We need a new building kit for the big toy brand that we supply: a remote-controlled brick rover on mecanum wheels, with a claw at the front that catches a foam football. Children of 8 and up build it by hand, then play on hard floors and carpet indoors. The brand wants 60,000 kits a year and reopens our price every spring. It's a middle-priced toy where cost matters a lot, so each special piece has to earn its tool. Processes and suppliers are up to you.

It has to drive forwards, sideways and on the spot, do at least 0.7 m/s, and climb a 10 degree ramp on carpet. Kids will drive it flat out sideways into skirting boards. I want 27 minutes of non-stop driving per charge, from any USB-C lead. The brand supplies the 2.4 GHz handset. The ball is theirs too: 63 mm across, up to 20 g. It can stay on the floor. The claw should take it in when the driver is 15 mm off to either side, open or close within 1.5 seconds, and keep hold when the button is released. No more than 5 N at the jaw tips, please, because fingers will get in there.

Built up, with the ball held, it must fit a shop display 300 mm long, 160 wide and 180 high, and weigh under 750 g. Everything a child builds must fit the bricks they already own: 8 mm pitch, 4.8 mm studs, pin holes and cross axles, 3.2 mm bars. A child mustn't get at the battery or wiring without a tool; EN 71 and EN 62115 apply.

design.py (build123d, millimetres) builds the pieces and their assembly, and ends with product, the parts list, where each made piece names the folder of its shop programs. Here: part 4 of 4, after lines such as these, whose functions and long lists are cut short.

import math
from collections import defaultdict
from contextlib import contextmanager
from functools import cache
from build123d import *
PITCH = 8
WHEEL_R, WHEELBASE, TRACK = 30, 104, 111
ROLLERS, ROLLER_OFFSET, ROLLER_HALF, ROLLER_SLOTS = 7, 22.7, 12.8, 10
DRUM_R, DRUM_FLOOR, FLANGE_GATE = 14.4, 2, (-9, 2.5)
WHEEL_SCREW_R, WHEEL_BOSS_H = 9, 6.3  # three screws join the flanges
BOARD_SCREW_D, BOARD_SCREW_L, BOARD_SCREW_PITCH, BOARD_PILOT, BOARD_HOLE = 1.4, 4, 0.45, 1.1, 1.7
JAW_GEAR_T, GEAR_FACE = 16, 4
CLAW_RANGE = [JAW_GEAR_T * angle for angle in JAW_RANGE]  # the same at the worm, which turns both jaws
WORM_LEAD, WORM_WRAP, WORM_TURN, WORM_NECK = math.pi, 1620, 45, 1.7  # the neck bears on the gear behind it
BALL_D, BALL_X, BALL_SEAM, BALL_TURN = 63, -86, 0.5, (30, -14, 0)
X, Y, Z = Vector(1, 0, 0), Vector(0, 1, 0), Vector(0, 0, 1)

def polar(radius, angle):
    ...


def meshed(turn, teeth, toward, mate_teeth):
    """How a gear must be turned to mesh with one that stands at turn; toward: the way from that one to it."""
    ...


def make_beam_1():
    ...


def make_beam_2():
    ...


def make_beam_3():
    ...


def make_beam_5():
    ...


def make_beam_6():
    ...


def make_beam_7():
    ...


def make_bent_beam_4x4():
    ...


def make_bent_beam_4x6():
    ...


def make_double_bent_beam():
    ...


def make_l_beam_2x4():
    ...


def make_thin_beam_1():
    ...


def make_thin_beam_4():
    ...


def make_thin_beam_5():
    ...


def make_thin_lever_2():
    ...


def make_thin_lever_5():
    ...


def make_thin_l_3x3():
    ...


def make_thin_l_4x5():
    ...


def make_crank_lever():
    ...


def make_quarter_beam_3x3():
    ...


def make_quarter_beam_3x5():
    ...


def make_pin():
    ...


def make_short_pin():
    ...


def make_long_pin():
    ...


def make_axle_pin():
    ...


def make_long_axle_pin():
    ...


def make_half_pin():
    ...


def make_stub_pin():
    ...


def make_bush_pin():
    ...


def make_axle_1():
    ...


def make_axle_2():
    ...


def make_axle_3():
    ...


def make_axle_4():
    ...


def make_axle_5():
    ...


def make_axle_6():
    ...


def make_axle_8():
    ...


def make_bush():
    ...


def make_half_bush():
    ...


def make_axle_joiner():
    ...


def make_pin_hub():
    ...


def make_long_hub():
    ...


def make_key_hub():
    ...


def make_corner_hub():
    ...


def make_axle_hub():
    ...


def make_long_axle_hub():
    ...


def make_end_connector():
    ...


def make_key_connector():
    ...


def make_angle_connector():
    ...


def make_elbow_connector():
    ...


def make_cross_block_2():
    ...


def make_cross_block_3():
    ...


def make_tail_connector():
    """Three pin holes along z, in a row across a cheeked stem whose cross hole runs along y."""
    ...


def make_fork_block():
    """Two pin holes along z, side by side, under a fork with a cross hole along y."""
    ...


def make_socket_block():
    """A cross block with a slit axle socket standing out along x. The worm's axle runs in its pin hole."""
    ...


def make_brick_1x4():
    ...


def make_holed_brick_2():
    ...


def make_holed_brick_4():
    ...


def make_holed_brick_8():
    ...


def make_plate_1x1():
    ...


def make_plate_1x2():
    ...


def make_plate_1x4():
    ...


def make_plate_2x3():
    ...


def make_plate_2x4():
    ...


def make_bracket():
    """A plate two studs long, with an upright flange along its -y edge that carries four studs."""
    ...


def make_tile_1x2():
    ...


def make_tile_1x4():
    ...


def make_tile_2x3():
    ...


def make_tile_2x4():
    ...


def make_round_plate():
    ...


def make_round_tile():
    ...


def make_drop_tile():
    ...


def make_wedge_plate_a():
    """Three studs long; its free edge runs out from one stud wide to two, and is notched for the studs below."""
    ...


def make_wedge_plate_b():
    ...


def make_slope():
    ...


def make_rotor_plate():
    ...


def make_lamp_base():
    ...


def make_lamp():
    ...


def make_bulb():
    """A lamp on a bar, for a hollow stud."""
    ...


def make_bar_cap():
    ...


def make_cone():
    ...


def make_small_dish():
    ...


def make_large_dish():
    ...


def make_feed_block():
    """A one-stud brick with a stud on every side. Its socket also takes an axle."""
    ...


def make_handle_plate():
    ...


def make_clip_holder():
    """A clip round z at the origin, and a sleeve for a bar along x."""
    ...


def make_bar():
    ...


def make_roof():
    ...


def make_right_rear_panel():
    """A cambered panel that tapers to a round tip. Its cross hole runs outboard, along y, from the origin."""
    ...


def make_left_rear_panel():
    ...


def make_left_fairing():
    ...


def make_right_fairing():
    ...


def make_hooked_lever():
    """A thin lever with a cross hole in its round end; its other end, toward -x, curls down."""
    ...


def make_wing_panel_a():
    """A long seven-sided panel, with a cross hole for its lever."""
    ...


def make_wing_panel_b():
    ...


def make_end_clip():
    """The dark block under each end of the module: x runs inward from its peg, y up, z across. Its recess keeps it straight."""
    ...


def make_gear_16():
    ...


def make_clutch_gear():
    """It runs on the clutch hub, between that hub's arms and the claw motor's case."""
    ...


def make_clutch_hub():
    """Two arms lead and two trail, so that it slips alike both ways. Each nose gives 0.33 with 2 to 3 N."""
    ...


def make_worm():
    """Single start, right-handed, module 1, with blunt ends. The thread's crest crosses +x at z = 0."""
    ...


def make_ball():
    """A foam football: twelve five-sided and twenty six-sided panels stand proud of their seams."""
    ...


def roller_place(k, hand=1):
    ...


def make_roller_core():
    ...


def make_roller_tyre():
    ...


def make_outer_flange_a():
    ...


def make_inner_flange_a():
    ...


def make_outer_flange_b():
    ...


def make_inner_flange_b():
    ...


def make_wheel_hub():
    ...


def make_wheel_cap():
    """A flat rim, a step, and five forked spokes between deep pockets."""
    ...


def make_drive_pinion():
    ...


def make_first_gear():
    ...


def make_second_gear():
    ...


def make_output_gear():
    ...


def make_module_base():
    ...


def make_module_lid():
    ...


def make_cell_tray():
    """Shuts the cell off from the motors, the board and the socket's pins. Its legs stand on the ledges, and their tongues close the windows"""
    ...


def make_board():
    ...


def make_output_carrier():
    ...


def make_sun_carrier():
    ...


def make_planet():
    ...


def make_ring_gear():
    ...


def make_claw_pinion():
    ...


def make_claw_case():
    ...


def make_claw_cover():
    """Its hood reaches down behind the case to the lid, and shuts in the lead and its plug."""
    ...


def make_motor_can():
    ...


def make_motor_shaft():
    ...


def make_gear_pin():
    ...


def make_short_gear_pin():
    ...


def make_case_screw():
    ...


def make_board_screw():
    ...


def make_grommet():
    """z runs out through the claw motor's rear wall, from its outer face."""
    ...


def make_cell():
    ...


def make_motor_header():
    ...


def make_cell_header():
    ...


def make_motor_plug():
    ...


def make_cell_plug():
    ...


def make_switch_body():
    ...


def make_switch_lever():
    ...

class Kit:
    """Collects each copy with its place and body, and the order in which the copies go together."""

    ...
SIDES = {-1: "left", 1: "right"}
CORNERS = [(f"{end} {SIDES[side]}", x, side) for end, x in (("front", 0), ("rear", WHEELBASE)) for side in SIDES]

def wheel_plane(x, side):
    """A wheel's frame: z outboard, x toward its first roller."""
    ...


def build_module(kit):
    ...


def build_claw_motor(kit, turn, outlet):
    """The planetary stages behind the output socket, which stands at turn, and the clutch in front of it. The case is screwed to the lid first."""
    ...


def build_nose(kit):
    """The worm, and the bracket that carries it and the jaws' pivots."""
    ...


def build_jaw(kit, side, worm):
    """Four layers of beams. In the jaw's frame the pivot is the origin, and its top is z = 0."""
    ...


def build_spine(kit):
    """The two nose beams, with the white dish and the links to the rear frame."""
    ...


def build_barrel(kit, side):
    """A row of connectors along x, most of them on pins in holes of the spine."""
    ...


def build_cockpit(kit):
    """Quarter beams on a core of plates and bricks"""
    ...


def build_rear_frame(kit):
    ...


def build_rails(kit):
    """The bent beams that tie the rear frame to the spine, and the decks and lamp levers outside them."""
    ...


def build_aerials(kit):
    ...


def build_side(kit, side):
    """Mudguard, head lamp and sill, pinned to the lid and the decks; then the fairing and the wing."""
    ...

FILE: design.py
def build_wheel(kit, corner, x, side):
    """Diagonal wheels share a hand."""
    name, hand = f"{corner} wheel", -side if x == 0 else side
    inner, outer = (make_inner_flange_a, make_outer_flange_a) if hand > 0 else (make_inner_flange_b, make_outer_flange_b)
    with kit.at(wheel_plane(x, side).location), kit.moving(name):
        kit.put("Black", make_axle_3, (0, 0, 3 * PITCH - TRACK / 2), way=Z)
        with kit.aside(name, Z):
            kit.put("White", make_wheel_hub)
            kit.put("Azure", inner, z=-Z, way=-Z)
            rollers, tyres = [f"{corner} roller {k + 1}" for k in range(ROLLERS)], []
            for k, roller in enumerate(rollers):
                with kit.at(roller_place(k, hand)), kit.aside(roller, put=False), kit.hinge(roller, (0, 0, 0), Z):
                    core = kit.put("White", make_roller_core)
                    tyres.append(kit.put("Black", make_roller_tyre, way=Z))
                kit.joins.append([tyres[-1], core, "overmould"])
            kit.step([f"@{roller}" for roller in rollers], Z)
            kit.put("Azure", outer, way=Z)
            for k in range(3):
                kit.put("", make_case_screw, (*polar(WHEEL_SCREW_R, 120 * k), -DRUM_FLOOR), -Z, way=-Z)
            kit.put("Black", make_wheel_cap, way=Z)
    kit.tyres.append([name, *tyres])


def build_rover():
    kit = Kit()
    with kit.aside("drive module"):
        outlet = build_module(kit)
        offset = 90 / JAW_GEAR_T
        clutch_gear = build_claw_motor(kit, meshed(WORM_TURN + offset, JAW_GEAR_T, 90, JAW_GEAR_T) - offset, outlet)
    worm, worm_gear = build_nose(kit)
    kit.couple("claw output", "claw", -1, clutch_gear, worm_gear)
    for side in SIDES:
        build_jaw(kit, side, worm)
    build_rear_frame(kit)
    build_spine(kit)
    build_rails(kit)
    build_aerials(kit)
    build_cockpit(kit)
    for side in SIDES:
        build_barrel(kit, side)
        build_side(kit, side)
    for corner in CORNERS:
        build_wheel(kit, *corner)
    with kit.moving("ball"):
        lie = Plane(Rot(BALL_TURN))
        kit.put("", make_ball, (BALL_X, 0, BALL_D / 2), lie.z_dir, lie.x_dir, Z)
    kit.joints.append({"name": "ball", "type": "slide", "on": "frame", "moves": "ball", "at": [BALL_X, 0, BALL_D / 2], "axis": [0, 0, 1], "range": [0, BALL_D], "loose": True})
    return kit


COLOURS = {"Grey": "#a9adb5 plastic", "Dark grey": "#595d64 plastic", "White": "#f6f4ee plastic", "Black": "#17171b plastic", "Azure": "#1e9fe0 plastic", "Blue": "#1747b5 plastic",
           "Dark blue": "#14204a plastic", "Red": "#e01812 plastic", "Orange": "#ff8000 plastic", "Green": "#174d22 plastic", "Clear blue": "#0f4fb8 plastic",
           "Clear orange": "#f57a0a plastic", "": "#eeeadc plastic"}
# All other pieces are ABS; the clear ones are of its transparent grade
RESINS = {"acetal (POM)": ("axle_1", "axle_2", "axle_3", "axle_4", "axle_5", "axle_6", "axle_8", "worm", "first_gear", "output_gear", "planet", "wheel_hub", "clutch_hub"),
          "PA6": ("pin", "short_pin", "long_pin", "axle_pin", "long_axle_pin", "half_pin", "stub_pin", "bush_pin", "pin_hub", "long_hub", "key_hub", "corner_hub", "end_clip",
                  "gear_16", "clutch_gear", "drive_pinion", "second_gear", "claw_pinion", "sun_carrier", "output_carrier", "ring_gear", "roller_core"),
          "TPE": ("roller_tyre",), "FR4": ("board",)}
MOTOR, SWITCH = "small brushed DC motor 130, 3.7 V, 13000 rpm, knurled shaft, with a 100 nF suppression capacitor in its end cap", "slide switch SPDT 8.6 x 4.4, right-angle, 4 mm lever"
BOUGHT = {"Motor can": {"bought": MOTOR, "material": "steel", "finish": "zinc steel", "grams": 16.6},
          "Motor shaft": {"bought": MOTOR, "material": "steel", "finish": "steel", "grams": 0.27},
          "Switch body": {"bought": SWITCH, "material": "steel", "finish": "zinc steel", "grams": 0.37},
          "Switch lever": {"bought": SWITCH, "material": "PA6", "finish": "black plastic", "grams": 0.02},
          "Cell": {"bought": "lithium-ion cell 14500, 3.7 V 900 mAh, 5 A, with protection circuit, 10k NTC thermistor and leads", "material": "steel", "finish": "blue plastic", "grams": 20},
          "Motor header": {"bought": "JST PH header B2B-PH-K, 2 poles of 2 A", "material": "PA6", "finish": "white plastic", "grams": 0.15},
          "Motor plug": {"bought": "JST PH plug PHR-2 with crimp contacts of 2 A", "material": "PA6", "finish": "white plastic", "grams": 0.12},
          "Cell header": {"bought": "JST PH header B5B-PH-K, 5 poles of 2 A", "material": "PA6", "finish": "white plastic", "grams": 0.3},
          "Cell plug": {"bought": "JST PH plug PHR-5 with crimp contacts of 2 A", "material": "PA6", "finish": "white plastic", "grams": 0.25},
          "Grommet": {"bought": "strain-relief grommet for a twin lead of 0.9 mm", "material": "rubber", "finish": "black rubber", "grams": 0.09},
          "Ball": {"bought": "polyurethane foam football, 63 mm", "material": "foam", "finish": "#f6f4ee plastic", "grams": 14, "prop": True},
          "Gear pin": {"bought": "ISO2338 2x16"}, "Short gear pin": {"bought": "ISO2338 2x10"}, "Case screw": {"bought": "TAPPING 2x8"},
          "Board screw": {"bought": "thread-forming screw for plastics 1.4 x 4, pan head, flat end", "material": "steel", "finish": "zinc steel", "grams": 0.08,
                          "threads": [{"male": True, "d": BOARD_SCREW_D, "pitch": -BOARD_SCREW_PITCH, "from": [0, 0, 0], "to": [0, 0, -BOARD_SCREW_L]}]}}


def resin(folder):
    return next((name for name, folders in RESINS.items() if folder in folders), "ABS")


def piece_entry(name, colour, folder):
    if name in BOUGHT:
        return BOUGHT[name]
    finish = {"board": "green plastic", "roller_tyre": "black rubber"}.get(folder, COLOURS[colour])
    return {"folder": folder, "material": resin(folder), "finish": finish}


if __name__ == "__main__":
    kit = build_rover()
    places = kit.places
    assembly = Compound(children=[
        *[place * make_module_base() for place in places["Grey module base"]],  # Grey module base
        *[place * make_board() for place in places["Board"]],  # Board
        *[place * make_motor_header() for place in places["Motor header"]],  # Motor header
        *[place * make_cell_header() for place in places["Cell header"]],  # Cell header
        *[place * make_switch_body() for place in places["Switch body"]],  # Switch body
        *[place * make_switch_lever() for place in places["Switch lever"]],  # Switch lever
        *[place * make_board_screw() for place in places["Board screw"]],  # Board screw
        *[place * make_output_gear() for place in places["Output gear"]],  # Output gear
        *[place * make_short_gear_pin() for place in places["Short gear pin"]],  # Short gear pin
        *[place * make_second_gear() for place in places["Second gear"]],  # Second gear
        *[place * make_gear_pin() for place in places["Gear pin"]],  # Gear pin
        *[place * make_first_gear() for place in places["First gear"]],  # First gear
        *[place * make_motor_can() for place in places["Motor can"]],  # Motor can
        *[place * make_motor_shaft() for place in places["Motor shaft"]],  # Motor shaft
        *[place * make_drive_pinion() for place in places["Drive pinion"]],  # Drive pinion
        *[place * make_motor_plug() for place in places["Motor plug"]],  # Motor plug
        *[place * make_cell_tray() for place in places["Grey cell tray"]],  # Grey cell tray
        *[place * make_cell() for place in places["Cell"]],  # Cell
        *[place * make_cell_plug() for place in places["Cell plug"]],  # Cell plug
        *[place * make_module_lid() for place in places["Grey module lid"]],  # Grey module lid
        *[place * make_case_screw() for place in places["Case screw"]],  # Case screw
        *[place * make_end_clip() for place in places["Dark grey end clip"]],  # Dark grey end clip
        *[place * make_key_hub() for place in places["White key hub"]],  # White key hub
        *[place * make_axle_4() for place in places["Black axle 4"]],  # Black axle 4
        *[place * make_half_bush() for place in places["Grey half bush"]],  # Grey half bush
        *[place * make_cross_block_2() for place in places["White cross block 2"]],  # White cross block 2
        *[place * make_key_hub() for place in places["Grey key hub"]],  # Grey key hub
        *[place * make_axle_3() for place in places["Black axle 3"]],  # Black axle 3
        *[place * make_cross_block_2() for place in places["Grey cross block 2"]],  # Grey cross block 2
        *[place * make_axle_5() for place in places["Grey axle 5"]],  # Grey axle 5
        *[place * make_worm() for place in places["Black worm"]],  # Black worm
        *[place * make_gear_16() for place in places["Green gear 16"]],  # Green gear 16
        *[place * make_beam_6() for place in places["Grey beam 6"]],  # Grey beam 6
        *[place * make_corner_hub() for place in places["Grey corner hub"]],  # Grey corner hub
        *[place * make_pin() for place in places["Black pin"]],  # Black pin
        *[place * make_end_connector() for place in places["Grey end connector"]],  # Grey end connector
        *[place * make_axle_2() for place in places["Red axle 2"]],  # Red axle 2
        *[place * make_bush_pin() for place in places["Grey bush pin"]],  # Grey bush pin
        *[place * make_fork_block() for place in places["White fork block"]],  # White fork block
        *[place * make_socket_block() for place in places["Grey socket block"]],  # Grey socket block
        *[place * make_axle_2() for place in places["Black axle 2"]],  # Black axle 2
        *[place * make_claw_case() for place in places["Grey claw case"]],  # Grey claw case
        *[place * make_output_carrier() for place in places["Output carrier"]],  # Output carrier
        *[place * make_ring_gear() for place in places["Ring gear"]],  # Ring gear
        *[place * make_planet() for place in places["Planet"]],  # Planet
        *[place * make_sun_carrier() for place in places["Sun carrier"]],  # Sun carrier
        *[place * make_claw_pinion() for place in places["Claw pinion"]],  # Claw pinion
        *[place * make_grommet() for place in places["Grommet"]],  # Grommet
        *[place * make_claw_cover() for place in places["Grey claw cover"]],  # Grey claw cover
        *[place * make_clutch_gear() for place in places["Grey clutch gear"]],  # Grey clutch gear
        *[place * make_clutch_hub() for place in places["Clutch hub"]],  # Clutch hub
        *[place * make_gear_16() for place in places["Grey gear 16"]],  # Grey gear 16
        *[place * make_bent_beam_4x4() for place in places["White bent beam 4x4"]],  # White bent beam 4x4
        *[place * make_long_pin() for place in places["Dark blue long pin"]],  # Dark blue long pin
        *[place * make_long_axle_pin() for place in places["Grey long axle pin"]],  # Grey long axle pin
        *[place * make_bent_beam_4x4() for place in places["Azure bent beam 4x4"]],  # Azure bent beam 4x4
        *[place * make_beam_5() for place in places["Azure beam 5"]],  # Azure beam 5
        *[place * make_beam_5() for place in places["White beam 5"]],  # White beam 5
        *[place * make_thin_l_3x3() for place in places["White thin l 3x3"]],  # White thin l 3x3
        *[place * make_pin() for place in places["Dark blue pin"]],  # Dark blue pin
        *[place * make_axle_4() for place in places["Grey axle 4"]],  # Grey axle 4
        *[place * make_bush() for place in places["Grey bush"]],  # Grey bush
        *[place * make_key_connector() for place in places["Black key connector"]],  # Black key connector
        *[place * make_long_axle_pin() for place in places["Black long axle pin"]],  # Black long axle pin
        *[place * make_thin_lever_5() for place in places["Grey thin lever 5"]],  # Grey thin lever 5
        *[place * make_long_axle_pin() for place in places["Dark blue long axle pin"]],  # Dark blue long axle pin
        *[place * make_beam_7() for place in places["Grey beam 7"]],  # Grey beam 7
        *[place * make_angle_connector() for place in places["Black angle connector"]],  # Black angle connector
        *[place * make_axle_6() for place in places["Black axle 6"]],  # Black axle 6
        *[place * make_short_pin() for place in places["Black short pin"]],  # Black short pin
        *[place * make_long_axle_hub() for place in places["Grey long axle hub"]],  # Grey long axle hub
        *[place * make_beam_5() for place in places["Grey beam 5"]],  # Grey beam 5
        *[place * make_long_hub() for place in places["Black long hub"]],  # Black long hub
        *[place * make_pin_hub() for place in places["Grey pin hub"]],  # Grey pin hub
        *[place * make_axle_pin() for place in places["Blue axle pin"]],  # Blue axle pin
        *[place * make_left_rear_panel() for place in places["White left rear panel"]],  # White left rear panel
        *[place * make_beam_3() for place in places["Black beam 3"]],  # Black beam 3
        *[place * make_tail_connector() for place in places["Grey tail connector"]],  # Grey tail connector
        *[place * make_axle_pin() for place in places["Grey axle pin"]],  # Grey axle pin
        *[place * make_half_pin() for place in places["Black half pin"]],  # Black half pin
        *[place * make_lamp() for place in places["Red lamp"]],  # Red lamp
        *[place * make_right_rear_panel() for place in places["White right rear panel"]],  # White right rear panel
        *[place * make_beam_1() for place in places["Black beam 1"]],  # Black beam 1
        *[place * make_axle_8() for place in places["Black axle 8"]],  # Black axle 8
        *[place * make_axle_joiner() for place in places["Orange axle joiner"]],  # Orange axle joiner
        *[place * make_l_beam_2x4() for place in places["Grey l beam 2x4"]],  # Grey l beam 2x4
        *[place * make_double_bent_beam() for place in places["Grey double bent beam"]],  # Grey double bent beam
        *[place * make_long_pin() for place in places["Black long pin"]],  # Black long pin
        *[place * make_cross_block_3() for place in places["Grey cross block 3"]],  # Grey cross block 3
        *[place * make_axle_hub() for place in places["Black axle hub"]],  # Black axle hub
        *[place * make_holed_brick_4() for place in places["Black holed brick 4"]],  # Black holed brick 4
        *[place * make_small_dish() for place in places["White small dish"]],  # White small dish
        *[place * make_cone() for place in places["Clear blue cone"]],  # Clear blue cone
        *[place * make_thin_beam_4() for place in places["Azure thin beam 4"]],  # Azure thin beam 4
        *[place * make_thin_beam_1() for place in places["Grey thin beam 1"]],  # Grey thin beam 1
        *[place * make_bent_beam_4x6() for place in places["Grey bent beam 4x6"]],  # Grey bent beam 4x6
        *[place * make_brick_1x4() for place in places["Grey brick 1x4"]],  # Grey brick 1x4
        *[place * make_tile_2x4() for place in places["White tile 2x4"]],  # White tile 2x4
        *[place * make_plate_1x4() for place in places["Grey plate 1x4"]],  # Grey plate 1x4
        *[place * make_plate_1x1() for place in places["Grey plate 1x1"]],  # Grey plate 1x1
        *[place * make_plate_1x2() for place in places["Grey plate 1x2"]],  # Grey plate 1x2
        *[place * make_holed_brick_2() for place in places["Grey holed brick 2"]],  # Grey holed brick 2
        *[place * make_tile_1x2() for place in places["Grey tile 1x2"]],  # Grey tile 1x2
        *[place * make_beam_2() for place in places["White beam 2"]],  # White beam 2
        *[place * make_holed_brick_8() for place in places["Grey holed brick 8"]],  # Grey holed brick 8
        *[place * make_plate_1x4() for place in places["White plate 1x4"]],  # White plate 1x4
        *[place * make_tile_1x4() for place in places["White tile 1x4"]],  # White tile 1x4
        *[place * make_plate_1x1() for place in places["White plate 1x1"]],  # White plate 1x1
        *[place * make_slope() for place in places["White slope"]],  # White slope
        *[place * make_long_axle_pin() for place in places["Blue long axle pin"]],  # Blue long axle pin
        *[place * make_thin_beam_5() for place in places["Azure thin beam 5"]],  # Azure thin beam 5
        *[place * make_crank_lever() for place in places["Black crank lever"]],  # Black crank lever
        *[place * make_stub_pin() for place in places["Black stub pin"]],  # Black stub pin
        *[place * make_large_dish() for place in places["Black large dish"]],  # Black large dish
        *[place * make_axle_joiner() for place in places["Black axle joiner"]],  # Black axle joiner
        *[place * make_feed_block() for place in places["Grey feed block"]],  # Grey feed block
        *[place * make_handle_plate() for place in places["Black handle plate"]],  # Black handle plate
        *[place * make_clip_holder() for place in places["Grey clip holder"]],  # Grey clip holder
        *[place * make_bar() for place in places["Azure bar"]],  # Azure bar
        *[place * make_rotor_plate() for place in places["Azure rotor plate"]],  # Azure rotor plate
        *[place * make_lamp_base() for place in places["Orange lamp base"]],  # Orange lamp base
        *[place * make_bulb() for place in places["Orange bulb"]],  # Orange bulb
        *[place * make_plate_1x2() for place in places["Black plate 1x2"]],  # Black plate 1x2
        *[place * make_plate_2x3() for place in places["Black plate 2x3"]],  # Black plate 2x3
        *[place * make_plate_2x4() for place in places["Black plate 2x4"]],  # Black plate 2x4
        *[place * make_bracket() for place in places["Black bracket"]],  # Black bracket
        *[place * make_holed_brick_2() for place in places["Black holed brick 2"]],  # Black holed brick 2
        *[place * make_roof() for place in places["White roof"]],  # White roof
        *[place * make_round_plate() for place in places["White round plate"]],  # White round plate
        *[place * make_round_tile() for place in places["Clear orange round tile"]],  # Clear orange round tile
        *[place * make_quarter_beam_3x5() for place in places["Black quarter beam 3x5"]],  # Black quarter beam 3x5
        *[place * make_quarter_beam_3x3() for place in places["Azure quarter beam 3x3"]],  # Azure quarter beam 3x3
        *[place * make_axle_1() for place in places["Blue axle 1"]],  # Blue axle 1
        *[place * make_drop_tile() for place in places["Black drop tile"]],  # Black drop tile
        *[place * make_axle_pin() for place in places["Black axle pin"]],  # Black axle pin
        *[place * make_bush_pin() for place in places["Black bush pin"]],  # Black bush pin
        *[place * make_end_connector() for place in places["Black end connector"]],  # Black end connector
        *[place * make_bar_cap() for place in places["Azure bar cap"]],  # Azure bar cap
        *[place * make_elbow_connector() for place in places["Black elbow connector"]],  # Black elbow connector
        *[place * make_cone() for place in places["Orange cone"]],  # Orange cone
        *[place * make_thin_l_3x3() for place in places["Grey thin l 3x3"]],  # Grey thin l 3x3
        *[place * make_long_pin() for place in places["Blue long pin"]],  # Blue long pin

        *[place * make_bent_beam_4x4() for place in places["Grey bent beam 4x4"]],  # Grey bent beam 4x4
        *[place * make_beam_3() for place in places["Grey beam 3"]],  # Grey beam 3
        *[place * make_wedge_plate_a() for place in places["Grey wedge plate a"]],  # Grey wedge plate a
        *[place * make_wedge_plate_b() for place in places["Grey wedge plate b"]],  # Grey wedge plate b
        *[place * make_tile_2x3() for place in places["Clear blue tile 2x3"]],  # Clear blue tile 2x3
        *[place * make_axle_3() for place in places["Red axle 3"]],  # Red axle 3
        *[place * make_thin_l_4x5() for place in places["Grey thin l 4x5"]],  # Grey thin l 4x5
        *[place * make_pin() for place in places["Blue pin"]],  # Blue pin
        *[place * make_beam_1() for place in places["Grey beam 1"]],  # Grey beam 1
        *[place * make_left_fairing() for place in places["Grey left fairing"]],  # Grey left fairing
        *[place * make_cross_block_2() for place in places["Azure cross block 2"]],  # Azure cross block 2
        *[place * make_thin_lever_2() for place in places["Azure thin lever 2"]],  # Azure thin lever 2
        *[place * make_axle_1() for place in places["Red axle 1"]],  # Red axle 1
        *[place * make_hooked_lever() for place in places["Azure hooked lever"]],  # Azure hooked lever
        *[place * make_axle_1() for place in places["Azure axle 1"]],  # Azure axle 1
        *[place * make_wing_panel_a() for place in places["White wing panel a"]],  # White wing panel a
        *[place * make_thin_lever_2() for place in places["Grey thin lever 2"]],  # Grey thin lever 2
        *[place * make_right_fairing() for place in places["Grey right fairing"]],  # Grey right fairing
        *[place * make_wing_panel_b() for place in places["White wing panel b"]],  # White wing panel b
        *[place * make_wheel_hub() for place in places["White wheel hub"]],  # White wheel hub
        *[place * make_inner_flange_a() for place in places["Azure inner flange a"]],  # Azure inner flange a
        *[place * make_roller_core() for place in places["White roller core"]],  # White roller core
        *[place * make_roller_tyre() for place in places["Black roller tyre"]],  # Black roller tyre
        *[place * make_outer_flange_a() for place in places["Azure outer flange a"]],  # Azure outer flange a
        *[place * make_wheel_cap() for place in places["Black wheel cap"]],  # Black wheel cap
        *[place * make_inner_flange_b() for place in places["Azure inner flange b"]],  # Azure inner flange b
        *[place * make_outer_flange_b() for place in places["Azure outer flange b"]],  # Azure outer flange b
        *[place * make_ball() for place in places["Ball"]],  # Ball
    ])

    product = {
        "name": "Mecanum-wheel brick rover with ball claw",
        "yearly": 60000,
        "pieces": {name: piece_entry(name, *kind) for name, kind in kit.kinds.items()},
        "bodies": dict(kit.bodies),
        "joins": kit.joins + kit.gripping(),
        "joints": kit.joints,
        "couples": kit.couples,
        "drives": kit.drives,
        "rolls": {"along": [-1, 0, 0], "wheels": kit.tyres},
        "tools": [{"on": "White beam 5-1", "at": [BALL_X, 0, BALL_D / 2], "payload_kg": 0.02}],  # the ball is pushed along the floor, not lifted
        # Cell, 3.7 V, 3.6 A at most: four wires to BT1, then the resettable fuse F1. The slide switch SW1 works the P-channel switches Q1 and Q2, and so cuts all but the charger.
        # VM, 3.7 V: the controller U1 and five H-bridges of four MOSFETs each (Q3 to Q22), for the front wheels (J1, J2), the rear wheels (J3, J4) and the claw
        # (J5, by way of the socket in the lid). U1 reads a shunt under each bridge and holds a wheel, 0.45 A running, to 0.8 A, and the claw, 0.15 A while its clutch slips, to 0.4 A.
        # It stops the claw after 2 s, and all motors when the signal is lost, the cell is low or the cell's own thermistor (white wire) reads 55 C.
        # Each motor has a red and a black wire, and a capacitor in its end cap.
        # 3.0 V, 20 mA: regulator U2 for the 2.4 GHz receiver U3, with its crystal and printed antenna.
        # 5 V, 0.25 A: USB-C socket J6 for the charger U4, which reads the same thermistor. There are no brakes or encoders.
        "cables": kit.cables,
        "order": kit.steps,
        "show": [{"move": {"claw": CLAW_RANGE[1]}, "seconds": 0.8}, {"move": {"claw": 0}, "seconds": 0.8}, {"move": {"roll": 250}, "seconds": 2},
                 {"move": {"roll": 120}, "seconds": 1.5}, {"move": {"claw": CLAW_RANGE[1]}, "seconds": 0.8}],
        "spec": {"grams": 640, "volts": 3.7, "run_hours": 0.49},
    }
